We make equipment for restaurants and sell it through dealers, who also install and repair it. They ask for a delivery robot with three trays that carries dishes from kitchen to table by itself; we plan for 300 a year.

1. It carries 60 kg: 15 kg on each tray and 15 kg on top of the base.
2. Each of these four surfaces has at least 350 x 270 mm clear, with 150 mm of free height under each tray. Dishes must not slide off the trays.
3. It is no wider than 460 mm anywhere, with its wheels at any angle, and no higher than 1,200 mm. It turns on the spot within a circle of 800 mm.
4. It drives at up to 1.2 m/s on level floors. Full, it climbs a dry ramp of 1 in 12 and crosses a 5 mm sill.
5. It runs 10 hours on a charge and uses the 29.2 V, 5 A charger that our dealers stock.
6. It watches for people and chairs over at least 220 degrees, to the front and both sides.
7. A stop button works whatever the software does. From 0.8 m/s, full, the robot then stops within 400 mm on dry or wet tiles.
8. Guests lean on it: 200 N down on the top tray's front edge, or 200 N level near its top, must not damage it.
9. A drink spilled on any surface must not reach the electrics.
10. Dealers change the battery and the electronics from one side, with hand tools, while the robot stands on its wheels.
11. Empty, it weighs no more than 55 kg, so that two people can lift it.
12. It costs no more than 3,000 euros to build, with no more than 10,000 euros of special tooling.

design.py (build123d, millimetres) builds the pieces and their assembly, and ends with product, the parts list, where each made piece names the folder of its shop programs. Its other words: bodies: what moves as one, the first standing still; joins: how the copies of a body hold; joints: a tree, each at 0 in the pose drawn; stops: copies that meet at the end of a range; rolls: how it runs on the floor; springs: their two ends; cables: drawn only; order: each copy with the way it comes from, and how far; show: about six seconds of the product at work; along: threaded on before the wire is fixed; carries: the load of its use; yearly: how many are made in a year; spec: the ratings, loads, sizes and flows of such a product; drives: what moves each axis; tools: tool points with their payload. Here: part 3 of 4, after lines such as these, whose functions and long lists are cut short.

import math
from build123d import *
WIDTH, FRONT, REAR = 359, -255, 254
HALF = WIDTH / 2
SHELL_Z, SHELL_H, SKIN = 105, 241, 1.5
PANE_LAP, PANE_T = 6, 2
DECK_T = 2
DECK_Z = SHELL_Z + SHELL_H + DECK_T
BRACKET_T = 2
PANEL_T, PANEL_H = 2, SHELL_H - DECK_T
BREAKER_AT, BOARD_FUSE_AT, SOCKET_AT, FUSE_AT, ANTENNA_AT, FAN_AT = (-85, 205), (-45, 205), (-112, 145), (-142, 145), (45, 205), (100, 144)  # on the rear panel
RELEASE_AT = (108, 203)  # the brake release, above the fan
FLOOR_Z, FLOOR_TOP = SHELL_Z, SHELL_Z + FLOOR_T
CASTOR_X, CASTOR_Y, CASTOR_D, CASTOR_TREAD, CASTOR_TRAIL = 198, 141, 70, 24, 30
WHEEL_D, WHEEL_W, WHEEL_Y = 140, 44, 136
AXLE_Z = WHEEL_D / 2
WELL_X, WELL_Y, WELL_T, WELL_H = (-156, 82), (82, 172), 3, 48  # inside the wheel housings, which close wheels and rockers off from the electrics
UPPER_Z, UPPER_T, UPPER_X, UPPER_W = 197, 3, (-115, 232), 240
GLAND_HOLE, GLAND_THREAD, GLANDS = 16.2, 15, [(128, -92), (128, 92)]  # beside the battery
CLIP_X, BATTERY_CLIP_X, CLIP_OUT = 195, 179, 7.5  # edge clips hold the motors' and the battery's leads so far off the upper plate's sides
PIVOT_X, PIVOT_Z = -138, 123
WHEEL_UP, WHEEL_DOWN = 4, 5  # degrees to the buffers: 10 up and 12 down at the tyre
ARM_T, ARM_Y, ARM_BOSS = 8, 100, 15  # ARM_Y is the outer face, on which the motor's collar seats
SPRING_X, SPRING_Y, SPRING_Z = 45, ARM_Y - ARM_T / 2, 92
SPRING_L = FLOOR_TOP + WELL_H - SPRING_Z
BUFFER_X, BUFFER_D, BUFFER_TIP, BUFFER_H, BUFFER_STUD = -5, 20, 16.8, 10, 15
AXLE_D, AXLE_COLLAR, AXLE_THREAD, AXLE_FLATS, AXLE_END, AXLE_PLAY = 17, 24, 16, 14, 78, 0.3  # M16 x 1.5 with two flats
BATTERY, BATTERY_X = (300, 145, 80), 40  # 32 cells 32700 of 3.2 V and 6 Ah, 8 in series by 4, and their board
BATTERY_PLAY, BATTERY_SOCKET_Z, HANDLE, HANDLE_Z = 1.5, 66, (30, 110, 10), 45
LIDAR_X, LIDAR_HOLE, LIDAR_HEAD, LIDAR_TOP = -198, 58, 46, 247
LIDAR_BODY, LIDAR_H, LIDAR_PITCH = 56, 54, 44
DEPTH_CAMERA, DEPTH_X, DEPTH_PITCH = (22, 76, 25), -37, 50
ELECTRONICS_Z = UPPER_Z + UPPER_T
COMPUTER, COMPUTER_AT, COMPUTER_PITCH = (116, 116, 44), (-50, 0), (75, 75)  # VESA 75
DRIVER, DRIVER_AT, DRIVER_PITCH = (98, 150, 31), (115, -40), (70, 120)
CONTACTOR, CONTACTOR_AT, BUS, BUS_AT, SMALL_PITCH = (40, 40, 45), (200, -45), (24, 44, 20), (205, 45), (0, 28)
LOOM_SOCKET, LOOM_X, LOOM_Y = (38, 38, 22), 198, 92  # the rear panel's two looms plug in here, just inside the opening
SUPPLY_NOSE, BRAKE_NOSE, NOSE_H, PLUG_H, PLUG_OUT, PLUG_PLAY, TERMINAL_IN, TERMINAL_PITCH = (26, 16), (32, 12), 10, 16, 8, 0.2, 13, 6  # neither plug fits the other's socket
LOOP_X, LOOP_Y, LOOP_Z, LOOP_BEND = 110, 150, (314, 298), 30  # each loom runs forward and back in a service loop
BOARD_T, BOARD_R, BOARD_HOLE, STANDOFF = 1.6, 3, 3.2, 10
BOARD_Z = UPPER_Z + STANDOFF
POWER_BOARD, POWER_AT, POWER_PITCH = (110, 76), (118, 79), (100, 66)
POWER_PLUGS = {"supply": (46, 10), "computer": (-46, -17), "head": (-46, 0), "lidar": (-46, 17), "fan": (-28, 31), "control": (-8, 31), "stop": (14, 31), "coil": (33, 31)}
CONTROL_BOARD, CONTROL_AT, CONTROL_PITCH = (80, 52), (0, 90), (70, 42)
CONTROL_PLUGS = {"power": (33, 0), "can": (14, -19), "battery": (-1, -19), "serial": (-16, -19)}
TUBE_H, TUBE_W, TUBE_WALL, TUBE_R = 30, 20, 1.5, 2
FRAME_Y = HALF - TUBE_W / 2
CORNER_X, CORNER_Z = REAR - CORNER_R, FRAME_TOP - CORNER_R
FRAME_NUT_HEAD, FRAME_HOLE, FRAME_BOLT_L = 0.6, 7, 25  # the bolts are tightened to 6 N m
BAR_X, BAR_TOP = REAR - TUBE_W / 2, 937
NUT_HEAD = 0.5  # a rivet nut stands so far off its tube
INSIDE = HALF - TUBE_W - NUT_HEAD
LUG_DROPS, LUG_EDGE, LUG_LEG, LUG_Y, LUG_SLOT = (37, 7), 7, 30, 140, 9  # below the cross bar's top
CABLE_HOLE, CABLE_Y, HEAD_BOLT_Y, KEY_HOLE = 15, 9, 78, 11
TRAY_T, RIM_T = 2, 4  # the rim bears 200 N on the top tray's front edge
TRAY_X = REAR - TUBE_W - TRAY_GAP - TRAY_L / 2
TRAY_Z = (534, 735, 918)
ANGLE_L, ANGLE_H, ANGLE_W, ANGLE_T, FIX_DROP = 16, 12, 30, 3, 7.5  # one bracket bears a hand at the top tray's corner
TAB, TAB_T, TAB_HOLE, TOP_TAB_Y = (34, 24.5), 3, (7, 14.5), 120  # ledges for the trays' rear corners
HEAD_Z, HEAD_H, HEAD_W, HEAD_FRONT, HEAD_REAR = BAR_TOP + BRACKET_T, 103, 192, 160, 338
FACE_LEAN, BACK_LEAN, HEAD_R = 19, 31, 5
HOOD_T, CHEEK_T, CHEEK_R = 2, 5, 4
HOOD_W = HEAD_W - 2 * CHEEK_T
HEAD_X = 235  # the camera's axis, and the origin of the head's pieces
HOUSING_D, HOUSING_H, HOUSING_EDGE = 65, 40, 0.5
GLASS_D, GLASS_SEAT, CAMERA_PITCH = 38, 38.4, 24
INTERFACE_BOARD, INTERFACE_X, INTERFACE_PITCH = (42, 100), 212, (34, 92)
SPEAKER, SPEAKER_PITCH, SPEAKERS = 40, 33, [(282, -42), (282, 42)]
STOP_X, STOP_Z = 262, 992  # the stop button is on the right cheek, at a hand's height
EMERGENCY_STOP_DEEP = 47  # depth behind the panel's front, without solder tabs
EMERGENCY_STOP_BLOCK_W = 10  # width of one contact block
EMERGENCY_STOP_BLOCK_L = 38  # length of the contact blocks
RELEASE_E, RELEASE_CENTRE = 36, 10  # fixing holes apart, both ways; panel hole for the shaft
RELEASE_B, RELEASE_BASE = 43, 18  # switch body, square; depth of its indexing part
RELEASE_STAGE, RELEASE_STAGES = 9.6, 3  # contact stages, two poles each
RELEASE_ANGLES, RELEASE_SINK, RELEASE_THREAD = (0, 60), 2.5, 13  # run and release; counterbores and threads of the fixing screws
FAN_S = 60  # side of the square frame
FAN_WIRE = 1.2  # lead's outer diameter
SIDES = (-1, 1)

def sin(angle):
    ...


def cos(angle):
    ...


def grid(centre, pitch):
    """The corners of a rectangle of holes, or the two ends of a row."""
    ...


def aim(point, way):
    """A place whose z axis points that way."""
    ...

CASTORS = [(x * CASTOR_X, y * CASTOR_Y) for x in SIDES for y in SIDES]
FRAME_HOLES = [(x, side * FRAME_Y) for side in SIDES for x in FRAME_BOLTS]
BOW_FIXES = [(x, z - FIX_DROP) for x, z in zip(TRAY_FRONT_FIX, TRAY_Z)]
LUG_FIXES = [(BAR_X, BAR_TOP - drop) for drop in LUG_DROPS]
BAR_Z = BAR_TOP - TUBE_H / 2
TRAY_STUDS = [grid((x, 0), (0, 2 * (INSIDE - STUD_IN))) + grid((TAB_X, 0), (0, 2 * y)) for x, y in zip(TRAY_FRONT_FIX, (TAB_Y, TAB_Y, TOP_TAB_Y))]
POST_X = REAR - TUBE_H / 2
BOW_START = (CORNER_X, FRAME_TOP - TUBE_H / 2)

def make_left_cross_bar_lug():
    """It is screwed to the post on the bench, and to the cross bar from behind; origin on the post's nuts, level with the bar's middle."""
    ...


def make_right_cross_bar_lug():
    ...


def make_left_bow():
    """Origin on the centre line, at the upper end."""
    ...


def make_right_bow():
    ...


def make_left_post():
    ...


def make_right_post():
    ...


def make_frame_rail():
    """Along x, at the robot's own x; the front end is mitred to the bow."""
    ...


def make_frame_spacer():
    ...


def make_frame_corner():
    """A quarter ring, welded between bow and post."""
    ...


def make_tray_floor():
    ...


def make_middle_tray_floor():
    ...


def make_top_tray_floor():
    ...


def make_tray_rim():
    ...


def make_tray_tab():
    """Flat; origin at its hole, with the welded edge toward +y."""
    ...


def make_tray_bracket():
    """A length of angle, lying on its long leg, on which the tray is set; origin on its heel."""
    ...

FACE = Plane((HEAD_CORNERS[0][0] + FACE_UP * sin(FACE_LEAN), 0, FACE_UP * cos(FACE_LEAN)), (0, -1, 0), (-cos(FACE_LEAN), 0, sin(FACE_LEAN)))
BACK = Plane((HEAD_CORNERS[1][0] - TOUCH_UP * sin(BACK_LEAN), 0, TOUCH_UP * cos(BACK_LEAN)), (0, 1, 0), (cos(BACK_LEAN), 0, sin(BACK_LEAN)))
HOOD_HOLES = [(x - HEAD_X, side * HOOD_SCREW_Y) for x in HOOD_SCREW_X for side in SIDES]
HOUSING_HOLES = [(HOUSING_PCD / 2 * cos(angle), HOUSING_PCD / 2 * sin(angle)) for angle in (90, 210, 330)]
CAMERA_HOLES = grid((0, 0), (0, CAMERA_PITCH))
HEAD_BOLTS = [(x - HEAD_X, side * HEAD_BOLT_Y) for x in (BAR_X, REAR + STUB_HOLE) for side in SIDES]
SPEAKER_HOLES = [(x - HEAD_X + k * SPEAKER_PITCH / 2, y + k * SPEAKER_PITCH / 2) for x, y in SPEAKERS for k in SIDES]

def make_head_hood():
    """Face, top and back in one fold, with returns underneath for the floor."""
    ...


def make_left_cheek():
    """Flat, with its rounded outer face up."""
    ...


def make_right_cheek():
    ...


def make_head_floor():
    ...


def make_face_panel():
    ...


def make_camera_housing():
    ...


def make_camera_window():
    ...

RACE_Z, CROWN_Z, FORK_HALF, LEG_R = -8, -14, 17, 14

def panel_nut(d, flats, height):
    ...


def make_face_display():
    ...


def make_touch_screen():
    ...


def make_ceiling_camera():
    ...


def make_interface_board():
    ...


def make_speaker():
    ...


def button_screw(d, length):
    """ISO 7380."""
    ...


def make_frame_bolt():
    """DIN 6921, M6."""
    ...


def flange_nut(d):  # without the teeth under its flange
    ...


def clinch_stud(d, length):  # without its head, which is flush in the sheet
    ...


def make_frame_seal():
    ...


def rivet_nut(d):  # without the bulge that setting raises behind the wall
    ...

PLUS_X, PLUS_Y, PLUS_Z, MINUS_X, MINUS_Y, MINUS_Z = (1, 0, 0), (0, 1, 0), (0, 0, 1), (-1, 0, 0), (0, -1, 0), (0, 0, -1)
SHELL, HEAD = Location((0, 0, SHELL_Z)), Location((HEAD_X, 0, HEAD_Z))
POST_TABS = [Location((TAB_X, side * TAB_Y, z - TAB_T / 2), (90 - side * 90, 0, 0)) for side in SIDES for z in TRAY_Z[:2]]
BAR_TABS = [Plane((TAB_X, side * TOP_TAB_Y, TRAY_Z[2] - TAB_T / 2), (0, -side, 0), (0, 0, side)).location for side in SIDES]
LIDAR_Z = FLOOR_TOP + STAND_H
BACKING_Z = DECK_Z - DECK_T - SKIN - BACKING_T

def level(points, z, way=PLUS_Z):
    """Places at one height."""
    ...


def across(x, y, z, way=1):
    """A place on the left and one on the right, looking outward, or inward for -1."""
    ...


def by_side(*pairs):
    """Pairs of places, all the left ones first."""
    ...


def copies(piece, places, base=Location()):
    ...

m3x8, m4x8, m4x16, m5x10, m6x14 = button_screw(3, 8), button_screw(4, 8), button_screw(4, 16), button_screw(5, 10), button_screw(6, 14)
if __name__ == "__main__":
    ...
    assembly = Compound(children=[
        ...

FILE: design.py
        Pos(BAR_X, -INSIDE, BAR_Z) * make_left_cross_bar_lug(),  # Left cross bar lug-1
        Pos(BAR_X, INSIDE, BAR_Z) * make_right_cross_bar_lug(),  # Right cross bar lug-1
        Pos(BOW_START[0], -FRAME_Y, BOW_START[1]) * make_left_bow(),  # Left bow-1
        Pos(BOW_START[0], FRAME_Y, BOW_START[1]) * make_right_bow(),  # Right bow-1
        Pos(POST_X, -FRAME_Y, DECK_Z) * make_left_post(),  # Left post-1
        Pos(POST_X, FRAME_Y, DECK_Z) * make_right_post(),  # Right post-1
        *copies(make_frame_rail(), [Pos(0, side * FRAME_Y, DECK_Z + TUBE_H / 2) for side in SIDES]),  # Frame rail
        *copies(make_frame_corner(), [Location((CORNER_X, side * FRAME_Y + TUBE_W / 2, CORNER_Z), (90, 0, 0)) for side in SIDES]),  # Frame corner
        *copies(rivet_nut(6), level(FRAME_HOLES, DECK_Z, MINUS_Z)),  # Rivet nut M6
        *copies(make_frame_bolt(), level(FRAME_HOLES, BACKING_Z, MINUS_Z)),  # Frame bolt, thread lock
        *copies(make_frame_spacer(), level(FRAME_HOLES, DECK_Z - DECK_T)),  # Frame spacer
        *copies(make_frame_seal(), level(FRAME_HOLES, DECK_Z - DECK_T / 2)),  # Frame seal
        *copies(rivet_nut(4), by_side(*[across(x, HALF - TUBE_W, z, -1) for x, z in BOW_FIXES + LUG_FIXES]) + [aim((REAR, side * LUG_Y, BAR_Z), PLUS_X) for side in SIDES]),  # Rivet nut M4
        *copies(m4x16, by_side(*[across(x, INSIDE - BRACKET_T, z, -1) for x, z in LUG_FIXES]) + [aim((REAR + NUT_HEAD + BRACKET_T, side * LUG_Y, BAR_Z), PLUS_X) for side in SIDES]),  # Lug screw, thread lock
        Pos(TRAY_X, 0, TRAY_Z[0]) * make_tray_floor(),  # Tray floor-1
        Pos(TRAY_X, 0, TRAY_Z[1]) * make_middle_tray_floor(),  # Middle tray floor-1
        Pos(TRAY_X, 0, TRAY_Z[2]) * make_top_tray_floor(),  # Top tray floor-1
        *copies(make_tray_rim(), [Pos(TRAY_X, 0, z) for z in TRAY_Z]),  # Tray rim
        *copies(clinch_stud(4, 10), [place for studs, z in zip(TRAY_STUDS, TRAY_Z) for place in level(studs, z + TRAY_T, MINUS_Z)]),  # Tray stud
        *copies(flange_nut(4), [place for studs, z in zip(TRAY_STUDS, TRAY_Z) for place in level(studs[:2], z - ANGLE_T, MINUS_Z) + level(studs[2:], z - TAB_T, MINUS_Z)]),  # Tray nut
        *copies(make_tray_tab(), POST_TABS),  # Tray tab
        *copies(make_tray_tab(), BAR_TABS),  # Top tray tab
        *copies(make_tray_bracket(), [Plane((x, side * INSIDE, z + FIX_DROP), (side, 0, 0), MINUS_Z).location for side in SIDES for x, z in BOW_FIXES]),  # Tray bracket
        *copies(m4x16, by_side(*[across(x, INSIDE - ANGLE_T, z, -1) for x, z in BOW_FIXES])),  # Tray screw, thread lock
        HEAD * make_head_hood(),  # Head hood-1
        HEAD * Location((0, -HOOD_W / 2, 0), (90, 0, 0)) * make_left_cheek(),  # Left cheek-1
        HEAD * Plane((0, HOOD_W / 2, 0), MINUS_X, PLUS_Y).location * make_right_cheek(),  # Right cheek-1
        HEAD * FACE.location * make_face_panel(),  # Face panel-1
        HEAD * FACE.offset(-HOOD_T).location * make_face_display(),  # Face display-1
        HEAD * BACK.offset(-HOOD_T).location * make_touch_screen(),  # Touch screen-1
        HEAD * Pos(0, 0, HEAD_H) * make_ceiling_camera(),  # Ceiling camera-1
        HEAD * Pos(0, 0, HEAD_H) * make_camera_housing(),  # Camera housing-1
        HEAD * Pos(0, 0, HEAD_H + HOUSING_H - PANE_T) * make_camera_window(),  # Camera window-1
        *copies(m3x8, level(CAMERA_HOLES + HOUSING_HOLES, HEAD_H - HOOD_T, MINUS_Z), HEAD),  # Camera screw
        HEAD * Pos(0, 0, -BRACKET_T) * make_head_floor(),  # Head floor-1
        Pos(INTERFACE_X, 0, BAR_TOP + STANDOFF) * make_interface_board(),  # Interface board-1

        *copies(make_speaker(), [Pos(x, y, HEAD_Z) for x, y in SPEAKERS]),  # Speaker
        *copies(button_screw(3, 10), level(SPEAKER_HOLES, -BRACKET_T, MINUS_Z), HEAD),  # Speaker screw
        *copies(panel_nut(3, 5.5, 4), level(SPEAKER_HOLES, 2), HEAD),  # Speaker nut
        *copies(m4x8, level(HOOD_HOLES, -BRACKET_T, MINUS_Z), HEAD),  # Hood screw
        *copies(m5x10, level(HEAD_BOLTS, -BRACKET_T - TUBE_WALL, MINUS_Z), HEAD),  # Head screw, thread lock
    ])


# ---------------------------------------------------------------- product
LOCK = ", thread lock"


def ids(name, first, last=None):
    """The names of a run of copies."""
    return [f"{name}-{k}" for k in range(first, (last or first) + 1)]


def locked(name, first, last=None):
    """A run of screws that go in with thread lock, because the floor shakes them."""
    return ids(name + LOCK, first, last)


def made(name, material, finish):
    return {name: {"folder": name.lower().replace(" ", "_"), "material": material, "finish": finish}}


def unit(name, sold_as, material, finish, grams, threads=()):
    return {name: {"bought": sold_as, "material": material, "finish": finish, "grams": grams, **({"threads": list(threads)} if threads else {})}}


def standard(sold_as, *names, finish="zinc steel"):
    return {name: {"bought": sold_as, "finish": finish} for name in names}


def thread(d, pitch, z0, z1, at=(0, 0), male=False):
    return {"male": male, "d": d, "pitch": pitch, "from": [*at, z0], "to": [*at, z1]}


def tapped(d, pitch):
    """The holes of a tapped case."""
    return [thread(d, {3: 0.5, 4: 0.7}[d], 0, 8, at) for at in grid((0, 0), pitch)]


def joined(how, piece, *others):
    return [[piece, other, how] for other in others]


def put(names, way=None, travel=None):
    step = {"put": [names] if isinstance(names, str) else names}
    return step if way is None else {**step, "from": list(way), "travel": travel}


def steer(names, *path):
    return {"put": [names] if isinstance(names, str) else names, "path": [list(move) for move in path]}


def group(name, *steps):
    return {"group": name, "steps": list(steps)}


def lead(d, finish, *points):
    """A cable through (point, direction) on the chassis, or (body, point, direction)."""
    return {"d": d, "finish": f"{finish} rubber", "through": [[p[0] if len(p) == 3 else "chassis", list(p[-2]), list(p[-1])] for p in points]}


def arch(a, b, height):
    """The points of a lead between two upright sockets."""
    return (a, PLUS_Z), (((a[0] + b[0]) / 2, (a[1] + b[1]) / 2, height), (b[0] - a[0], b[1] - a[1], 0)), (b, MINUS_Z)


STEEL, SHEET, STAINLESS, ALLOY, ALLOY_SHEET = "mild steel S235", "steel DC01", "stainless steel 303", "aluminium 6061-T6", "aluminium 5052-H32"
WHITE, FRAME_WHITE, SILVER, BLACK = "white paint", "#e6e6f0 paint", "#dcdcde paint", "black paint"
HUB_MOTOR = "brushless hub motor 5.5 inch, 24 V 150 W, 4.5 N m, with Hall sensors and 4096-count encoder"
CASTOR = "swivel castor, top plate 78 x 68, 70 x 24 polyurethane, 75 kg"
LIDAR = "lidar scanner with brushless spindle motor and encoder, 270 degrees, 12 V 4 W"  # the slot leaves 250 of them free
STOP_BUTTON = "emergency stop button 22 mm, 40 mm head, twist release, 2 NC"
RELEASE = "rotary cam switch 16 A, 2 positions 0-1, 6-pole, plate 48 x 48"
FAN = "axial fan 60 x 60 x 15, 12 V, 28 m3/h"
BUFFER = "rubber foot with stud 20 x 10, M6 x 15, 17 kg"
HANDS = list(zip(("left", "right"), (1, 2), SIDES))
CORNERS = list(zip(("front left", "front right", "rear left", "rear right"), (1, 2, 3, 4), CASTORS))
PLUG_X, PLUG_Z = BATTERY_X + BATTERY[0] / 2 + 8, FLOOR_TOP + BATTERY_SOCKET_Z
POWER = {name: (POWER_AT[0] + x, POWER_AT[1] + y, BOARD_Z + BOARD_T + 8) for name, (x, y) in POWER_PLUGS.items()}
CONTROL = {name: (CONTROL_AT[0] + x, CONTROL_AT[1] + y, BOARD_Z + BOARD_T + 8) for name, (x, y) in CONTROL_PLUGS.items()}


def motor_fixed(n):
    return [f"Hub motor {part}-{n}" for part in ("axle", "stator", "encoder")] + ids("Hub motor winding", 2 * n - 1, 2 * n) + ids("Hub motor bearing inner ring", 2 * n - 1, 2 * n)


def motor_turning(n):
    return [f"Hub motor {part}-{n}" for part in ("drum", "rotor", "cover", "tyre")] + ids("Hub motor bearing outer ring", 2 * n - 1, 2 * n)


def castor(n):
    return [f"Castor {part}-{n}" for part in ("plate", "fork", "wheel")]


def buffer(n):
    return [*locked("Buffer stud", n), f"Buffer rubber-{n}"]


def rocker_steps(hand, n, side):
    """The rocker is pinned as it hangs; the carrier's nuts then draw the lower buffer up against it, and load the spring."""
    inward, outward = (0, -side, 0), (0, side, 0)
    return [
        group(f"{hand} rocker", put(f"Rocker arm-{n}"), put(f"Rocker hub-{n}", outward, 30), put(f"Rocker bush-{2 * n - 1}", inward, 20), put(f"Rocker bush-{2 * n}", outward, 20),
              put(motor_fixed(n) + motor_turning(n), outward, 100), put(f"Axle washer-{n}", inward, 20), put(locked("Axle nut", n), inward, 20), put(f"Wheel spring-{n}", PLUS_Z, 60)),
        put(f"@{hand} rocker", MINUS_Z, 170), put(f"Rocker pin-{n}", outward, 110), put(f"Pin clip-{n}", PLUS_Z, 60),
        group(f"{hand} carrier", put(f"Drive carrier-{n}"), put(f"Carrier guard-{n}", outward, 20), put(f"Clinch nut M6-{n + 18}", MINUS_Z, 10), put(buffer(n + 2), PLUS_Z, 80)),
        put(f"@{hand} carrier", MINUS_Z, 120), put(ids("Carrier nut", 3 * n - 2, 3 * n), MINUS_Z, 120)]


def frame_steps(hand, n, side):
    """Brackets and lug go on while the frame lies on the bench, open to a straight driver."""
    inward, outward = (0, -side, 0), (0, side, 0)
    return group(f"{hand} frame", put(f"{hand.title()} bow-1"), put(f"Frame rail-{n}", outward, 40), put(f"Frame corner-{n}", outward, 40), put(f"{hand.title()} post-1", outward, 40),
                 put(ids("Tray tab", 2 * n - 1, 2 * n), inward, 20), put(ids("Rivet nut M6", 3 * n - 2, 3 * n), MINUS_Z, 30), put(ids("Rivet nut M4", 5 * n - 4, 5 * n), inward, 50),
                 put([*ids("Tray bracket", 3 * n - 2, 3 * n), f"{hand.title()} cross bar lug-1"], inward, 40), put(locked("Tray screw", 3 * n - 2, 3 * n) + locked("Lug screw", 2 * n - 1, 2 * n), inward, 60))


TRAYS = ["Tray floor-1", "Middle tray floor-1", "Top tray floor-1"]


def tray_steps(n):
    """A tray comes in from the front, is set down on its four ledges, and takes its nuts from below."""
    run = (4 * n - 3, 4 * n)
    return [group(f"tray {n}", put(TRAYS[n - 1]), put(ids("Tray stud", *run), PLUS_Z, 20), put(f"Tray rim-{n}", PLUS_Z, 30)),
            steer(f"@tray {n}", (0, 0, 10), (-520, 0, 0)), steer(ids("Tray nut", *run), (0, 0, -20), (-520, 0, 0))]


def motor_lead(hand, side, socket):
    """Phases, Hall sensors and encoder in one sheath: a loop for the rocker's swing, the gland, an edge clip, the driver."""
    x, y = GLANDS[side > 0]
    clip = (CLIP_X, side * (UPPER_W / 2 + CLIP_OUT))
    return lead(7, "black", (f"{hand} rocker", (0, side * AXLE_END, AXLE_Z), (0, -side, 0)), (f"{hand} rocker", (36, side * 40, AXLE_Z), PLUS_X), ((108, side * 56, 52), (1, side * 1.4, 0)),
                ((x, y, FLOOR_Z - 25), PLUS_Z), ((x, y, FLOOR_Z + GLAND_THREAD), PLUS_Z), ((*clip, UPPER_Z - 1), PLUS_Z), *arch((*clip, 246), (151, socket, 239), 282))


def battery_lead(d, finish, socket, side, place, *rest):
    """From the battery's socket, in front of the post, up through a clip beside the battery's way, and on; place: rearward and outward in the clip."""
    back, out = place
    x, y, z = BATTERY_CLIP_X + back, side * (UPPER_W / 2 + CLIP_OUT + out), PLUG_Z - out
    return lead(d, finish, ((PLUG_X, socket, PLUG_Z), PLUS_X), ((PLUG_X + 20, socket, z), PLUS_X), ((236 + back, side * 35, z), (0, side, 0)), ((206 + back, side * (78 + back), z), (-1, side, 0)),
                ((x, side * 110, z), (-0.2, side, 0)), ((x, y, UPPER_Z - 4), PLUS_Z), ((x, y, UPPER_Z + 6), PLUS_Z), *rest)


def round_plug(k, z):
    """The points of a lead round the front of the supply plug, which stays free to come out, to a terminal."""
    return ((168, -106, z - 8), (0, 1, 0.5)), ((185, -86, z), PLUS_X), (terminal(-1, k), MINUS_Z)


def terminal(side, k):
    """On the supply socket at the left, or the brake socket at the right; six from the front."""
    return LOOM_X + (k - 3.5) * TERMINAL_PITCH, side * (LOOM_Y - TERMINAL_IN), ELECTRONICS_Z + LOOM_SOCKET[2]


def loom_lead(d, finish, side, place, *start):
    """From a unit on the rear panel, round the service loop, into the loom's plug; place: outward and upward in the bundle."""
    (out, up), (high, low), y = place, LOOP_Z, LOOM_Y + PLUG_OUT
    r, top = (LOOP_Y - y) / 2, ELECTRONICS_Z + LOOM_SOCKET[2] + PLUG_H
    return lead(d, finish, *start, ((LOOP_X, side * (LOOP_Y + out), high + up), MINUS_X), ((LOOP_X - r - out, side * (y + r), (high + low) / 2 + up), (0, -side, -0.3)), ((LOOP_X, side * (y - out), low + up), PLUS_X),
                ((LOOM_X - LOOP_BEND, side * (y - out), low + up), PLUS_X), ((LOOM_X + up, side * (y - out), low - LOOP_BEND), MINUS_Z), ((LOOM_X + up, side * (y - out), top), MINUS_Z))


def release_terminal(stage, way):
    """On the brake release's outer side: the upper or the lower pole of a stage."""
    return (REAR - RELEASE_BASE - (stage - 0.5) * RELEASE_STAGE, RELEASE_AT[0] + RELEASE_B / 2 - 1.5, SHELL_Z + RELEASE_AT[1] + way * RELEASE_B / 4), PLUS_Y


def column_run(x, side):
    """The points of a lead from under the deck, up the column and through the cross bar; x is its place in the bushes."""
    x, y = BAR_X + x, side * CABLE_Y
    return ((BAR_X - 30, y, DECK_Z - 36 - x + BAR_X), PLUS_X), ((x, y, DECK_Z - 6), PLUS_Z), ((x, y, 640), PLUS_Z), ((x, y, BAR_TOP + 1), PLUS_Z)


def head_lead(d, finish, side, *start):
    return lead(d, finish, *start, *column_run(-2, side), ((INTERFACE_X + 14.5, side * CABLE_Y, BAR_TOP + 17), MINUS_X))


def stop_lead(side, *start):
    """Two cores to one of the stop button's contacts."""
    y, z = HEAD_W / 2 - EMERGENCY_STOP_DEEP + 8, STOP_Z - side * EMERGENCY_STOP_BLOCK_W / 2
    return lead(3, "yellow", *start, *column_run(3, side), ((BAR_X + 3, side * CABLE_Y, z - 20), PLUS_Z), ((STOP_X - 34, y - 16, z), PLUS_Y), ((STOP_X - EMERGENCY_STOP_BLOCK_L / 2, y, z), PLUS_X))


def sensor_run(side):
    """The points of a lead from behind the lidar, over the computer, to its rear, where it is unplugged before the upper plate is drawn out."""
    return ((-105, side * 24, 252), PLUS_X), ((5, side * 24, 252), PLUS_X), ((28, side * 24, 230), MINUS_Z), ((10, side * 24, 210), MINUS_X)


product = {
    "name": "Restaurant delivery robot with three trays",
    "yearly": 300,
    "pieces": {
        **made("Floor plate", STEEL, BLACK), **made("Drive carrier", STEEL, BLACK), **made("Carrier guard", STEEL, BLACK),
        **made("Left wheel housing", STEEL, BLACK), **made("Right wheel housing", STEEL, BLACK), **made("Housing end wall", STEEL, BLACK), **made("Hatch lug", STEEL, BLACK),
        **made("Rocker arm", STEEL, BLACK), **made("Rocker hub", STEEL, BLACK), **made("Wheel spring", "spring steel", "blackened steel"), **made("Rocker pin", STAINLESS, "stainless steel"),
        **made("Chassis post", ALLOY, "aluminium"), **made("Upper plate", ALLOY_SHEET, "aluminium"), **made("Battery strap", SHEET, "zinc steel"), **made("Battery pad", "foam", "black foam"),
        **made("Battery stop", SHEET, "zinc steel"), **made("Battery hatch", SHEET, WHITE), **made("Battery pusher", SHEET, WHITE),
        # The front window is a grade of acrylic that looks black and passes infrared
        **made("Lidar bracket", SHEET, BLACK), **made("Left side panel", SHEET, WHITE), **made("Right side panel", SHEET, WHITE), **made("Nose panel", SHEET, WHITE),
        **made("Brow panel", SHEET, WHITE), **made("Slot floor", SHEET, WHITE), **made("Slot wall", SHEET, WHITE), **made("Shell foot", SHEET, WHITE), **made("Rear panel", SHEET, WHITE),
        **made("Front window", "acrylic", "#262626 plastic"), **made("Deck", SHEET, WHITE), **made("Column", STEEL, WHITE), **made("Cross bar", STEEL, WHITE), **made("Head stub", STEEL, WHITE),
        "Top tray tab": {"folder": "tray_tab", "material": STEEL, "finish": WHITE},
        **made("Left cross bar lug", STEEL, FRAME_WHITE), **made("Right cross bar lug", STEEL, FRAME_WHITE),
        **made("Tray tab", STEEL, FRAME_WHITE), **made("Left bow", STEEL, FRAME_WHITE), **made("Right bow", STEEL, FRAME_WHITE), **made("Left post", STEEL, FRAME_WHITE),
        **made("Right post", STEEL, FRAME_WHITE), **made("Frame rail", STEEL, FRAME_WHITE), **made("Frame corner", STEEL, FRAME_WHITE),
        **made("Tray floor", ALLOY_SHEET, SILVER), **made("Middle tray floor", ALLOY_SHEET, SILVER), **made("Top tray floor", ALLOY_SHEET, SILVER),
        **made("Tray rim", ALLOY_SHEET, SILVER), **made("Tray bracket", "aluminium 6063-T6", SILVER),
        **made("Head hood", ALLOY_SHEET, SILVER), **made("Left cheek", ALLOY, SILVER), **made("Right cheek", ALLOY, SILVER), **made("Head floor", SHEET, SILVER),
        **made("Face panel", "acrylic", "clear"), **made("Camera housing", ALLOY, "aluminium"), **made("Camera window", "acrylic", "clear"),
        **made("Power board", "FR4", "green"), **made("Control board", "FR4", "green"),
        **made("Spring guide", STEEL, BLACK), **made("Backing strip", STEEL, WHITE), **made("Frame spacer", STAINLESS, "stainless steel"),
        **unit("Hub motor axle", HUB_MOTOR, "steel", "zinc steel", 150, [thread(AXLE_THREAD, 1.5, ARM_Y - WHEEL_Y, AXLE_END - WHEEL_Y, male=True)]),
        **unit("Hub motor stator", HUB_MOTOR, "laminated silicon steel and copper", "steel", 780),
        **unit("Hub motor winding", HUB_MOTOR, "copper", "copper", 105), **unit("Hub motor encoder", HUB_MOTOR, "glass-epoxy board", "green", 15),
        **unit("Hub motor bearing inner ring", HUB_MOTOR, "bearing steel", "ground steel", 14), **unit("Hub motor bearing outer ring", HUB_MOTOR, "bearing steel", "ground steel", 26),
        **unit("Hub motor drum", HUB_MOTOR, "aluminium with a steel liner", "#303030 paint", 360), **unit("Hub motor rotor", HUB_MOTOR, "neodymium magnets", "nickel", 130),
        **unit("Hub motor cover", HUB_MOTOR, "aluminium", "#303030 paint", 115), **unit("Hub motor tyre", HUB_MOTOR, "rubber", "#2a2a2a rubber", 260),
        **unit("Castor plate", CASTOR, "steel", BLACK, 160), **unit("Castor fork", CASTOR, "steel", BLACK, 250), **unit("Castor wheel", CASTOR, "polyurethane", "black plastic", 85),
        **unit("Rocker bush", "flanged plain bush 12 x 14 x 15, flange 20, plastic", "filled pa6 with solid lubricant", "dark grey plastic", 1.12),
        **unit("Buffer stud" + LOCK, BUFFER, "zinc steel", "zinc steel", 5.79, [thread(6, 1, 0, BUFFER_STUD, male=True)]), **unit("Buffer rubber", BUFFER, "rubber", "black rubber", 2.72),
        **unit("Battery", "LiFePO4 battery pack 25.6 V 24 Ah with protection board, coulomb counter, CAN port, thermistor and handle", "cells in a plastic case", "blue plastic", 5100),
        **unit("Lidar base", LIDAR, "aluminium", BLACK, 190, tapped(3, (LIDAR_PITCH, LIDAR_PITCH))), **unit("Lidar rotor", LIDAR, "PC", "black plastic", 45),
        **unit("Depth camera", "USB depth camera, 5 V 2 W", "aluminium", BLACK, 70, tapped(3, (0, DEPTH_PITCH))),
        **unit("Navigation computer", "fanless navigation computer with Wi-Fi, 12 V 12 W", "aluminium", "dark grey paint", 700, tapped(4, COMPUTER_PITCH)),
        **unit("Servo driver", "dual brushless servo driver, 24 V, 2 x 15 A, 30 A peak, CAN", "aluminium", BLACK, 430, tapped(4, DRIVER_PITCH)),
        **unit("Contactor", "DC contactor 50 A, coil 24 V 2 W", "PBT", "black plastic", 120, tapped(4, SMALL_PITCH)),
        **unit("Brake relay", "power relay, 4 NC, 25 A, coil 24 V 2 W", "PBT", "black plastic", 150, tapped(4, SMALL_PITCH)),
        **unit("Minus terminal block", "distribution terminal block, 3 studs, 60 A", "PA6 and brass", "grey plastic", 50, tapped(4, SMALL_PITCH)),
        **unit("Supply socket", "screw-down power socket with terminals, 6 poles, 30 A, keyed", "PA6 and brass", "green plastic", 45, tapped(4, SMALL_PITCH)),
        **unit("Supply plug", "latching power plug, 6 poles, 30 A, keyed", "PA6", "green plastic", 20),
        **unit("Brake socket", "screw-down socket with terminals, 12 poles in two rows, 16 A, keyed", "PA6 and brass", "grey plastic", 45, tapped(4, SMALL_PITCH)),
        **unit("Brake plug", "latching plug, 12 poles in two rows, 16 A, keyed", "PA6", "grey plastic", 20),
        **unit("Brake release body", RELEASE, "pa6", "black plastic", 98, [thread(4, 0.7, 0, -RELEASE_THREAD, at) for at in grid((0, 0), (RELEASE_E, RELEASE_E))]),
        **unit("Brake release plate", RELEASE, "abs", "grey plastic", 9), **unit("Brake release knob", RELEASE, "pa6", "black plastic", 8),
        **unit("Cable gland", "nylon gland M16 x 1.5, long thread, clamping range 6 to 8", "PA6", "black plastic", 7.5, [thread(16, 1.5, -GLAND_THREAD, 0, male=True)]),
        **unit("Edge clip", "edge clip with cable tie, for sheet of 1 to 3", "PA6", "black plastic", 1.5),
        **unit("Cable bush", "nylon snap bush 15 x 13 x 30", "PA6", "white plastic", 1.6), **unit("Gland nut", "nylon lock nut M16 x 1.5", "PA6", "black plastic", 1.3, [thread(16, 1.5, 0, 5)]),
        **unit("Emergency stop body", STOP_BUTTON, "pa6", "black plastic", 14, [thread(22, 1.5, -13, -0.5, male=True)]), **unit("Emergency stop head", STOP_BUTTON, "pa6", "red plastic", 14),
        **unit("Emergency stop nut", STOP_BUTTON, "pa6", "grey plastic", 4, [thread(22, 1.5, -8, -2)]), **unit("Emergency stop contacts", STOP_BUTTON, "pa6", "grey plastic", 28),
        **unit("Main breaker", "toggle circuit breaker and main switch, 25 A 32 V DC, M12 bush", "PBT", "black plastic", 40, [thread(12, 1, -PANEL_T, 9, male=True)]),
        **unit("Charge socket", "charging socket, M16 bush, 3 sunk female contacts, 7 A", "zinc alloy", "nickel", 12, [thread(16, 1, 0, 11.5, male=True)]), **unit("Socket nut", "panel nut M16 x 1", "brass", "nickel", 2.5, [thread(16, 1, 0, 3)]),
        **unit("Charge fuse", "panel fuse holder 5 x 20, M12 bush, with fuse T 6.3 A", "PA6", "black plastic", 6, [thread(12, 1, -12, 0, male=True)]),
        **unit("Board fuse", "panel fuse holder 5 x 20, M12 bush, with fuse T 6.3 A", "PA6", "black plastic", 6, [thread(12, 1, -12, 0, male=True)]),
        **unit("Socket cap", "rubber dust cap for an M16 socket", "rubber EPDM", "black rubber", 1.5),
        **unit("Antenna", "Wi-Fi puck antenna, M12 bush", "ABS", "black plastic", 30, [thread(12, 1, -12, 0, male=True)]),
        **unit("Panel nut", "panel nut M12 x 1", "brass", "nickel", 2, [thread(12, 1, 0, 3)]),
        **unit("Fan frame", FAN, "pbt, glass-filled", "black plastic", 24.4), **unit("Fan rotor", FAN, "pbt, glass-filled, on a steel ring magnet", "dark grey plastic", 16.8),
        **unit("Fan leads", FAN, "copper wire in pvc", "red and black plastic", 0.17),
        **unit("Face display", "7.3 inch LCD display, 5 V 2 W", "glass and steel", "#d4fbfd plastic", 140), **unit("Touch screen", "7 inch touch screen, 1024 x 600, 5 V 3 W", "glass and steel", "#14181e plastic", 170),
        **unit("Ceiling camera", "USB infrared camera, 120 degrees, 5 V 1 W", "aluminium", BLACK, 35, tapped(3, (0, CAMERA_PITCH))),
        **unit("Interface board", "single-board computer with amplifier, 12 V 5 W", "glass-epoxy board", "green", 55),
        **unit("Speaker", "voice loudspeaker for rear mounting, 40 mm square, 4 ohm, 3 W", "steel", "blackened steel", 44),
        **unit("Rivet nut M4", "blind rivet nut M4, reduced head, sheet 0.5-3, steel", "zinc steel", "zinc steel", 1.1, [thread(4, 0.7, -5.5, -10)]),
        **unit("Rivet nut M6", "blind rivet nut M6, reduced head, sheet 0.5-3, steel", "zinc steel", "zinc steel", 3.4, [thread(6, 1, -7.4, -13.9)]),
        **unit("Frame bolt" + LOCK, "hex flange bolt M6 x 25, class 8.8, zinc plated, DIN 6921", "steel, class 8.8", "zinc steel", 10, [thread(6, 1, -7, -FRAME_BOLT_L, male=True)]),
        **unit("Shell washer", "heavy washer DIN 7349 M5, 15 x 2, zinc steel", "mild steel", "zinc steel", 2.4),
        **unit("Carrier nut", "serrated flange nut M6, class 8, zinc plated, DIN 6923", "steel, class 8", "zinc steel", 3.8, [thread(6, 1, 0, 6)]),
        **unit("Tray nut", "serrated flange nut M4, class 8, zinc plated", "steel, class 8", "zinc steel", 1.46, [thread(4, 0.7, 0, 4.6)]),
        **unit("Thumb screw", "knurled thumb screw M6 x 12, low, head 24 x 5, with locking patch", STAINLESS, "stainless steel", 19.3, [thread(6, 1, 0, -12, male=True)]),
        **standard("CLINCH M4", "Clinch nut M4"), **standard("CLINCH M5", "Clinch nut M5"), **standard("CLINCH M6", "Clinch nut M6"), **standard("STANDOFF M3x10", "Standoff"),
        **standard("STUD M6x16", "Carrier stud"), **standard("STUD M4x10", "Tray stud"), **standard("ISO4035 M16x1.5", "Axle nut" + LOCK), **standard("ISO7089 M16", "Axle washer"),
        **standard("DIN6799 8", "Pin clip", finish="stainless steel"), **standard("ORING 11x2.5", "Frame seal", finish="black rubber"),
        **standard("ISO7380 M6x14", "Castor screw" + LOCK, "Post screw" + LOCK, finish="blackened steel"), **standard("ISO7380 M4x16", "Lug screw" + LOCK, "Tray screw" + LOCK, "Hatch screw", "Release screw", finish="blackened steel"),
        **standard("ISO7380 M5x10", "Bracket screw" + LOCK, "Head screw" + LOCK), **standard("ISO7380 M5x12", "Shell screw" + LOCK),
        **standard("ISO7380 M4x8", "Unit screw" + LOCK, "Panel screw", "Hood screw"), **standard("ISO7380 M4x25", "Fan screw"), **standard("ISO10511 M4", "Fan nut"),
        **standard("ISO7380 M3x8", "Sensor screw", "Board screw", "Camera screw"), **standard("ISO7380 M3x10", "Speaker screw"), **standard("ISO10511 M3", "Speaker nut"),
    },
    "bodies": {
        "chassis": ["Floor plate-1"],
        **{f"{hand} rocker": [*[f"{name}-{n}" for name in ("Rocker arm", "Rocker hub", "Axle washer")], *ids("Rocker bush", 2 * n - 1, 2 * n), *locked("Axle nut", n), *motor_fixed(n)] for hand, n, _ in HANDS},
        **{f"{hand} wheel": motor_turning(n) for hand, n, _ in HANDS},
        **{f"{corner} fork": [f"Castor fork-{n}"] for corner, n, _ in CORNERS},
        **{f"{corner} castor wheel": [f"Castor wheel-{n}"] for corner, n, _ in CORNERS},
        "lidar rotor": ["Lidar rotor-1"],
    },
    "joins": [
        # "press" is self-clinching for nuts, studs and standoffs, a push fit for the knob, and rubber stretched over the thread for the socket's cap; "crimp" is a rivet nut, set in its wall
        *joined("press", "Floor plate-1", *ids("Clinch nut M6", 1, 16), *ids("Clinch nut M5", 5, 10), *ids("Carrier stud", 1, 6)), ["Socket cap-1", "Charge socket-1", "press"], ["Brake release knob-1", "Brake release body-1", "press"],
        *joined("press", "Upper plate-1", *ids("Standoff", 1, 8)), *joined("clamp", "Upper plate-1", *ids("Edge clip", 1, 4)), *joined("press", "Rear panel-1", *ids("Clinch nut M4", 11, 12)),
        *[[f"Shell foot-{k}", f"Clinch nut M5-{k + 10}", "press"] for k in (1, 2, 3, 4)], *joined("press", "Head floor-1", *ids("Clinch nut M5", 15, 18), *ids("Standoff", 9, 12)),
        *joined("press", "Head hood-1", *ids("Clinch nut M4", 7, 10)), *joined("crimp", "Cross bar-1", *ids("Rivet nut M4", 11, 12)),
        *joined("snap", "Cross bar-1", *ids("Cable bush", 1, 2)), *joined("snap", "Deck-1", *ids("Cable bush", 3, 4)), ["Supply plug-1", "Supply socket-1", "snap"], ["Brake plug-1", "Brake socket-1", "snap"],
        # TIG seams, ground flush where they show; those round the deck and the column's foot are unbroken, so that no spill gets in.
        # The pusher is spot welded; the trays are laser welded, which leaves their rims hard. No bead is drawn
        *joined("weld", "Slot wall-1", "Slot floor-1", "Brow panel-1"), ["Nose panel-1", "Slot floor-1", "weld"], *joined("weld", "Deck-1", "Brow panel-1", "Left side panel-1", "Right side panel-1"),
        *joined("weld", "Column-1", "Deck-1", "Cross bar-1"), *joined("weld", "Cross bar-1", *ids("Head stub", 1, 2), *ids("Top tray tab", 1, 2)), *joined("weld", "Head hood-1", "Left cheek-1", "Right cheek-1"),
        ["Battery hatch-1", "Battery pusher-1", "weld"],
        *[join for n, floor in enumerate(TRAYS, 1) for join in (*joined("weld", floor, f"Tray rim-{n}"), *joined("press", floor, *ids("Tray stud", 4 * n - 3, 4 * n)))],
        *[join for hand, n, _ in HANDS for join in (
            *joined("weld", "Floor plate-1", f"{hand.title()} wheel housing-1", *ids("Housing end wall", 2 * n - 1, 2 * n), f"Hatch lug-{n}"), [f"Hatch lug-{n}", f"Clinch nut M4-{n + 12}", "press"],
            *joined("weld", f"{hand.title()} wheel housing-1", *ids("Housing end wall", 2 * n - 1, 2 * n), f"Spring guide-{n}"),
            *joined("press", f"{hand.title()} wheel housing-1", f"Clinch nut M6-{n + 16}", *ids("Clinch nut M5", 2 * n - 1, 2 * n)),
            [f"Rocker arm-{n}", f"Rocker hub-{n}", "weld"], *joined("press", f"Rocker hub-{n}", *ids("Rocker bush", 2 * n - 1, 2 * n)),
            [f"Drive carrier-{n}", f"Carrier guard-{n}", "weld"], [f"Drive carrier-{n}", f"Clinch nut M6-{n + 18}", "press"],
            *joined("weld", f"{hand.title()} side panel-1", "Nose panel-1", "Brow panel-1", "Slot floor-1", "Slot wall-1", f"Shell foot-{n}", f"Shell foot-{n + 2}", f"Backing strip-{n}"),
            *joined("weld", f"{hand.title()} bow-1", f"Frame rail-{n}", f"Frame corner-{n}"), *joined("weld", f"{hand.title()} post-1", f"Frame rail-{n}", f"Frame corner-{n}", *ids("Tray tab", 2 * n - 1, 2 * n)),
            *joined("press", f"{hand.title()} side panel-1", *ids("Clinch nut M4", 3 * n - 2, 3 * n)), *joined("crimp", f"Frame rail-{n}", *ids("Rivet nut M6", 3 * n - 2, 3 * n)),
            *joined("crimp", f"{hand.title()} bow-1", *ids("Rivet nut M4", 5 * n - 4, 5 * n - 2)), *joined("crimp", f"{hand.title()} post-1", *ids("Rivet nut M4", 5 * n - 1, 5 * n)))],
        # "glue" is elastic acrylic tape, drawn without thickness
        ["Front window-1", "Nose panel-1", "glue"], *joined("glue", "Head hood-1", "Face panel-1", "Face display-1", "Touch screen-1"), ["Camera window-1", "Camera housing-1", "glue"],
        ["Battery pad-1", "Battery stop-1", "glue"], ["Battery pad-2", "Battery pusher-1", "glue"],
    ],
    "joints": [
        # The floor sets each rocker: the drive wheel rises over a sill, and its spring takes it down into the hollow at a ramp's foot.
        *[{"name": f"{hand} rocker", "type": "hinge", "on": "chassis", "moves": f"{hand} rocker", "at": [PIVOT_X, side * sum(WELL_Y) / 2, PIVOT_Z], "axis": PLUS_Y, "range": [-WHEEL_UP, WHEEL_DOWN]} for hand, _, side in HANDS],
        *[{"name": f"{hand} wheel", "type": "hinge", "on": f"{hand} rocker", "moves": f"{hand} wheel", "at": [0, side * WHEEL_Y, AXLE_Z], "axis": MINUS_Y} for hand, _, side in HANDS],
        *[{"name": f"{corner} swivel", "type": "hinge", "on": "chassis", "moves": f"{corner} fork", "at": [x, y, FLOOR_Z + RACE_Z], "axis": PLUS_Z} for corner, _, (x, y) in CORNERS],
        *[{"name": f"{corner} castor wheel", "type": "hinge", "on": f"{corner} fork", "moves": f"{corner} castor wheel", "at": [x - math.copysign(CASTOR_TRAIL, x), y, CASTOR_D / 2], "axis": MINUS_Y} for corner, _, (x, y) in CORNERS],
        {"name": "lidar", "type": "hinge", "on": "chassis", "moves": "lidar rotor", "at": [LIDAR_X, 0, LIDAR_Z + LIDAR_H], "axis": PLUS_Z},
    ],
    "stops": [{"joint": f"{hand} rocker", "at": angle, "between": [f"Rocker arm-{n}", f"Buffer rubber-{k}"]} for hand, n, _ in HANDS for angle, k in ((-WHEEL_UP, n), (WHEEL_DOWN, n + 2))],
    "springs": [{"copy": f"Wheel spring-{n}", "from": [f"{hand} rocker", [SPRING_X, side * SPRING_Y, SPRING_Z]], "to": ["chassis", [SPRING_X, side * SPRING_Y, SPRING_Z + SPRING_L]]} for hand, n, side in HANDS],
    "drives": [
        *[{"joint": f"{hand} wheel", "by": [f"Hub motor stator-{n}", f"Hub motor rotor-{n}"], "rated": 4.5, "peak": 12, "speed": 980, "brake": False} for hand, n, _ in HANDS],
        {"joint": "lidar", "by": ["Lidar base-1", "Lidar rotor-1"], "rated": 0.004, "peak": 0.01, "speed": 3600, "brake": False},
    ],
    "rolls": {"along": MINUS_X, "wheels": [*[[f"{hand} wheel", f"Hub motor tyre-{n}"] for hand, n, _ in HANDS], *[[f"{corner} castor wheel", f"Castor wheel-{n}"] for corner, n, _ in CORNERS]]},
    "tools": [{"on": "Deck-1", "at": [0, 0, DECK_Z], "payload_kg": 15}, *[{"on": floor, "at": [TRAY_X, 0, z + TRAY_T], "payload_kg": 15} for floor, z in zip(TRAYS, TRAY_Z)]],
    "carries": [{"on": [surface], "newtons": 150} for surface in ("Deck-1", *TRAYS)],
    # Rails
    #   25.6 V from the battery, 25 A breaker: through the contactor to the servo driver (18 A when the tyres slip, 4 mm2 leads); through a 6.3 A fuse beside the breaker to the power board.
    #   12 V 3 A from the power board: computer, interface board, lidar, fan.   5 V 1 A from the power board: control board.
    #   5 V from the computer's USB: depth camera.   5 V from the interface board: both screens, ceiling camera.
    #   29.2 V 5 A charger: socket with sunk contacts and a cap, 6.3 A fuse, 4 mm leads to the battery's charge port, which its protection board guards.
    # Loads and inputs
    #   Each hub motor, with its Hall sensors and encoder: one channel of the servo driver, by its own 7 mm lead. In use the driver brakes and holds, and keeps to 0.5 m/s2.
    #   Stop button: one contact opens the servo driver's enable input; the other lies in series with the coils of contactor and brake relay, so both drop at once, whatever the software does.
    #   Brake relay: whenever its coil is dead, it shorts both motors' phases. That stops the robot at the tyres' grip, and lets it creep at about 0.1 m/s on a ramp of 1 in 12; it is parked on level floors.
    #   Brake release: four poles lie in series with the relay's contacts, so that a dead robot is wheeled away with 15 to 30 N; a fifth lies in series with the coils, so that it can't drive while released.
    #   Battery gauge: the pack counts all charge in and out, and reports it by CAN to the control board. The touch screen shows it; the robot goes home at 15%, and stops and shuts down at 5%.
    #   The charger's plug ties the socket's third contact to minus: the servo driver's inhibit input.
    #   Both coils: the power board's transistor, enabled by the control board, which waits for a start on the touch screen.   Servo driver: CAN from the control board.
    #   Lidar: Ethernet to the computer.   Control board: serial line to the computer.   Head: 12 V and Ethernet up the column.   Speakers: the interface board's amplifier.
    # On the boards, the plugs of stop circuit, coils and serial line fit no other socket within their reach.
    # The rear panel is wired on the bench. Its two looms and the antenna's lead have service loops, so that it stands 250 behind the robot while they are plugged in.
    # Plugs, lugs and ferrules are crimped on once a lead is through its gland or bush; only the looms' plugs are drawn, and no cable ties
    "cables": [
        motor_lead("left", -1, -40), motor_lead("right", 1, 8),
        # The supply loom, and the links on the panel
        loom_lead(4, "red", -1, (-2.3, 0), ((218, -85, 302), MINUS_X), ((188, -112, 312), (-1, -1.2, 0.2))),  # breaker, in
        loom_lead(4, "red", -1, (-2.3, 4.6), ((218, -89, 318), MINUS_X), ((188, -116, 320), (-1, -1.2, 0))),  # breaker, out
        loom_lead(2.5, "red", -1, (2.3, 4.6), ((233, -45, 315.2), PLUS_Z), ((222, -60, 332), (-1, -1.2, 0)), ((184, -122, 329), (-1, -1, -0.1))),  # board fuse, out
        loom_lead(4, "red", -1, (2.3, -4.6), ((220, -142, 250), MINUS_X), ((174, -153, 282), (-1, -0.1, 0.9))),  # charge fuse, out
        loom_lead(4, "black", -1, (-2.3, -4.6), ((242, -109, 248), MINUS_X), ((215, -122, 272), (-0.7, -0.6, 1)), ((172, -145, 302), (-1, -0.2, 0.3))),  # the charger's minus
        loom_lead(2, "violet", -1, (2.3, 0), ((242, -112, 254), MINUS_X), ((220, -127, 278), (-0.7, -0.6, 1)), ((172, -151, 308), (-1, -0.2, 0.3))),  # drive inhibit while charging
        lead(4, "red", ((218, -81, 318), MINUS_X), ((200, -63, 314), PLUS_Y), ((220, -45, 310), PLUS_X)),  # breaker to the board fuse
        lead(2.5, "red", ((242, -115, 250), MINUS_X), ((233, -126, 250), MINUS_Y), ((233, -136.8, 250), MINUS_Y)),  # charge socket to its fuse
        # The brake loom
        loom_lead(5, "grey", 1, (0, 5.5), release_terminal(1, 1), ((206, 152, 320), MINUS_X)),  # the left motor's two poles
        loom_lead(5, "grey", 1, (0, 0), release_terminal(2, -1), ((198, 152, 304), (-1, 0, 0.3))),  # the right motor's two poles
        loom_lead(3, "yellow", 1, (-2, -4.6), release_terminal(3, -1), ((196, 145, 299), (-1, 0, 0.2))),  # the coils' pole
        loom_lead(2, "black", 1, (2, -4.6), ((REAR - FAN_WIRE / 2, FAN_AT[0] + FAN_S / 2 + 12, SHELL_Z + FAN_AT[1]), PLUS_Y), ((243, 153, 252), (-1, 0, 0.4)), ((180, 154, 294), (-1, 0, 0.5))),  # fan
        # From the battery; unplugged, these lie in the bays beside it while it slides in or out
        battery_lead(4, "red", -5, -1, (2, 2), *round_plug(6, 251)),  # plus, to the breaker's loom
        battery_lead(4, "black", 5, -1, (2, -2), ((172, -102, 222), PLUS_Y), ((172, -30, 226), (0, 1, 0.2)), ((193, 16, 244), (1, 1, 0)), ((205, 31, 225), MINUS_Z)),  # minus, to its block
        battery_lead(4, "red", -16, -1, (-2, 2), *round_plug(5, 245.5)),  # charge plus
        battery_lead(4, "black", -11, -1, (-2, -2), *round_plug(4, 240)),  # charge minus
        battery_lead(3, "green", 14, 1, (0, 0), ((140, 127, 246), MINUS_X), ((36, 96, 256), (-1, -0.6, 0)), (CONTROL["battery"], MINUS_Z)),  # CAN: the gauge
        # On the upper plate
        lead(4, "red", *arch(terminal(-1, 2), (210, -55, 251), 266)),  # supply socket to contactor
        lead(4, "red", *arch((190, -55, 251), (151, -80, 239), 268)),  # contactor to driver
        lead(4, "black", ((205, 45, 225), PLUS_Z), ((176, 0, 259), (-0.2, -1, 0)), ((168, -48, 257), MINUS_Y), ((164, -82, 256), (-0.4, -1, 0)), ((151, -98, 239), MINUS_Z)),  # minus block to driver
        lead(2.5, "red", (terminal(-1, 3), PLUS_Z), ((196, -50, 278), PLUS_Y), ((180, 50, 268), (-0.3, 1, -0.3)), ((POWER["supply"][0], POWER["supply"][1] - 2, POWER["supply"][2]), MINUS_Z)),  # supply socket to power board
        lead(2.5, "black", *arch((205, 59, 225), (POWER["supply"][0], POWER["supply"][1] + 2, POWER["supply"][2]), 242)),  # minus block to power board
        lead(2, "violet", (terminal(-1, 1), PLUS_Z), ((168, -64, 248), (-1, 1, 0.3)), ((110, -22, 256), (-1, 0.7, 0)), ((77, 5, 239), MINUS_Z)),  # supply socket to the driver's inhibit
        lead(3, "orange", *arch(POWER["coil"], (202, -33, 251), 272)),  # the contactor's coil
        lead(3, "orange", ((198, -33, 251), PLUS_Z), ((165, -24, 290), MINUS_X), ((50, -60, 290), (-1, -0.6, 0)), ((5, -95, 251), MINUS_Z)),  # on to the brake relay's coil
        lead(5, "grey", *arch((25, -114, 251), (151, -52, 239), 282)), lead(5, "grey", *arch((25, -86, 251), (151, -4, 239), 274)),  # each motor's phases to the brake relay
        lead(5, "grey", *arch((25, -104, 251), terminal(1, 3), 299)), lead(5, "grey", *arch((25, -76, 251), terminal(1, 2), 292)),  # and on to the brake socket
        lead(3, "yellow", *arch(POWER["stop"], terminal(1, 4), 256)),  # the coils' circuit to the brake socket
        lead(2, "black", *arch(POWER["fan"], terminal(1, 1), 252)),  # 12 V for the fan to the brake socket
        lead(4, "grey", *arch(POWER["control"], CONTROL["power"], 244)),  # 5 V, enable and stop signals
        lead(4, "black", (POWER["computer"], PLUS_Z), ((54, 48, 238), (-2, -1, 0)), ((24, 36, 224), MINUS_X), ((10, 36, 224), MINUS_X)),  # 12 V to the computer
        lead(3, "green", *arch(CONTROL["can"], (77, 10, 239), 266)),  # CAN
        lead(3, "grey", (CONTROL["serial"], PLUS_Z), ((14, 62, 252), (1, -0.5, 0)), ((44, 26, 236), (0, -1, -0.5)), ((10, 12, 224), MINUS_X)),  # serial line
        lead(3, "black", (POWER["lidar"], PLUS_Z), ((30, 80, 266), MINUS_X), ((-95, 60, 258), MINUS_X), ((-140, 38, 222), (-0.2, -0.5, -1)), ((-148, 12, 188), (0, -0.5, -1)), ((-166, 6, 176), MINUS_X)),  # 12 V to the lidar
        lead(3.5, "blue", ((-166, -6, 176), PLUS_X), ((-142, -16, 204), PLUS_Z), *sensor_run(-1)),  # lidar data
        lead(3.5, "black", ((-224, 26, 131), PLUS_X), ((-162, 26, 131), PLUS_X), ((-138, 21, 156), PLUS_Z), ((-136, 21, 215), PLUS_Z), *sensor_run(1)),  # depth camera
        lead(3, "black", ((243.5, 45, 310), MINUS_X), ((100, 45, 330), MINUS_X), ((-60, 45, 326), MINUS_X), ((-100, 5, 320), MINUS_Y), ((-60, -36, 312), PLUS_X), ((4, -36, 300), (1, 0, -0.4)),
             ((44, -36, 254), MINUS_Z), ((10, -36, 224), MINUS_X)),  # antenna, with its service loop
        head_lead(4, "black", 1, (POWER["head"], PLUS_Z), ((130, 40, 308), (2, -1, 0.3))),  # 12 V to the head
        head_lead(5, "blue", -1, ((10, -12, 224), PLUS_X), ((52, -12, 272), PLUS_Z), ((100, -9, 314), PLUS_X)),  # Ethernet to the head
        stop_lead(1, (terminal(1, 5), PLUS_Z), ((196, 62, 280), (-0.4, -0.7, 1)), ((190, 26, 304), (0.2, -1, 0.3))),  # the coils' circuit, in series with the brake release
        stop_lead(-1, ((77, 15, 239), PLUS_Z), ((130, 0, 302), (1, -0.2, 0.2))),  # the driver's enable
        lead(1, "white", ((202, -22, 956.6), PLUS_Z), ((188, -6, 988.6), (-cos(FACE_LEAN), 0, sin(FACE_LEAN)))),  # flat lead to the face
        lead(1, "white", ((222, 35, 956.6), PLUS_Z), ((255, 16, 978), PLUS_X), ((296.3, 0, 988.6), (cos(BACK_LEAN), 0, sin(BACK_LEAN)))),  # flat lead to the touch screen

        lead(3, "black", ((202, 22, 956.6), PLUS_Z), ((HEAD_X, 0, HEAD_Z + HEAD_H - 14), PLUS_Z), ((HEAD_X, 0, HEAD_Z + HEAD_H), PLUS_Z)),  # ceiling camera
        *[lead(2, "red", *arch((222, side * 24, 956.6), (x, y, HEAD_Z + 18), 972)) for side, (x, y) in zip(SIDES, SPEAKERS)],  # speakers
    ],
    # Each weldment is coated before rivet nuts, bushes, panes or other pieces go on it, and the leads go in with their units
    "order": [
        *[group(f"{hand} housing", put(f"{hand.title()} wheel housing-1"), put(f"Spring guide-{n}", MINUS_Z, 60)) for hand, n, _ in HANDS],
        put("Floor plate-1"), put("@left housing", PLUS_Z, 20), put("@right housing", PLUS_Z, 20), put(ids("Housing end wall", 1, 4), PLUS_Z, 70), put(ids("Hatch lug", 1, 2), PLUS_X, 20),
        put(ids("Clinch nut M6", 1, 18) + ids("Carrier stud", 1, 6), PLUS_Z, 80), put(ids("Clinch nut M5", 1, 10), MINUS_Z, 80), steer(ids("Clinch nut M4", 13, 14), (-5, 0, 0), (0, 0, 60)),
        put(ids("Cable gland", 1, 2), MINUS_Z, 30), put(ids("Gland nut", 1, 2), PLUS_Z, 60), *[put(buffer(n), MINUS_Z, 100) for n in (1, 2)],
        *[step for hand in HANDS for step in rocker_steps(*hand)],
        *[put(castor(n), MINUS_Z, 120) for _, n, _ in CORNERS], put(locked("Castor screw", 1, 16), MINUS_Z, 120),
        group("front stop", put("Battery stop-1"), put("Battery pad-1", PLUS_X, 20)), put(ids("Battery strap", 1, 2), PLUS_Z, 100), put("@front stop", PLUS_Z, 100),
        group("sensors", put("Lidar bracket-1"), put(["Lidar base-1", "Lidar rotor-1"], PLUS_Z, 20), put(ids("Sensor screw", 1, 4), MINUS_Z, 50), put("Depth camera-1", MINUS_X, 40), put(ids("Sensor screw", 5, 6), PLUS_Z, 120)),
        put("@sensors", PLUS_Z, 120), put(locked("Bracket screw", 1, 10), PLUS_Z, 160), put(ids("Chassis post", 1, 2), PLUS_Z, 160), put(locked("Post screw", 1, 2), MINUS_Z, 120),
        *[frame_steps(*hand) for hand in HANDS],
        group("head floor", put("Head floor-1"), put(ids("Clinch nut M5", 15, 18), PLUS_Z, 10), put(ids("Standoff", 9, 12), MINUS_Z, 20), put(["Interface board-1", *ids("Speaker", 1, 2)], PLUS_Z, 30),
              put(ids("Board screw", 9, 12), PLUS_Z, 30), put(ids("Speaker screw", 1, 4), MINUS_Z, 20), put(ids("Speaker nut", 1, 4), PLUS_Z, 30)),
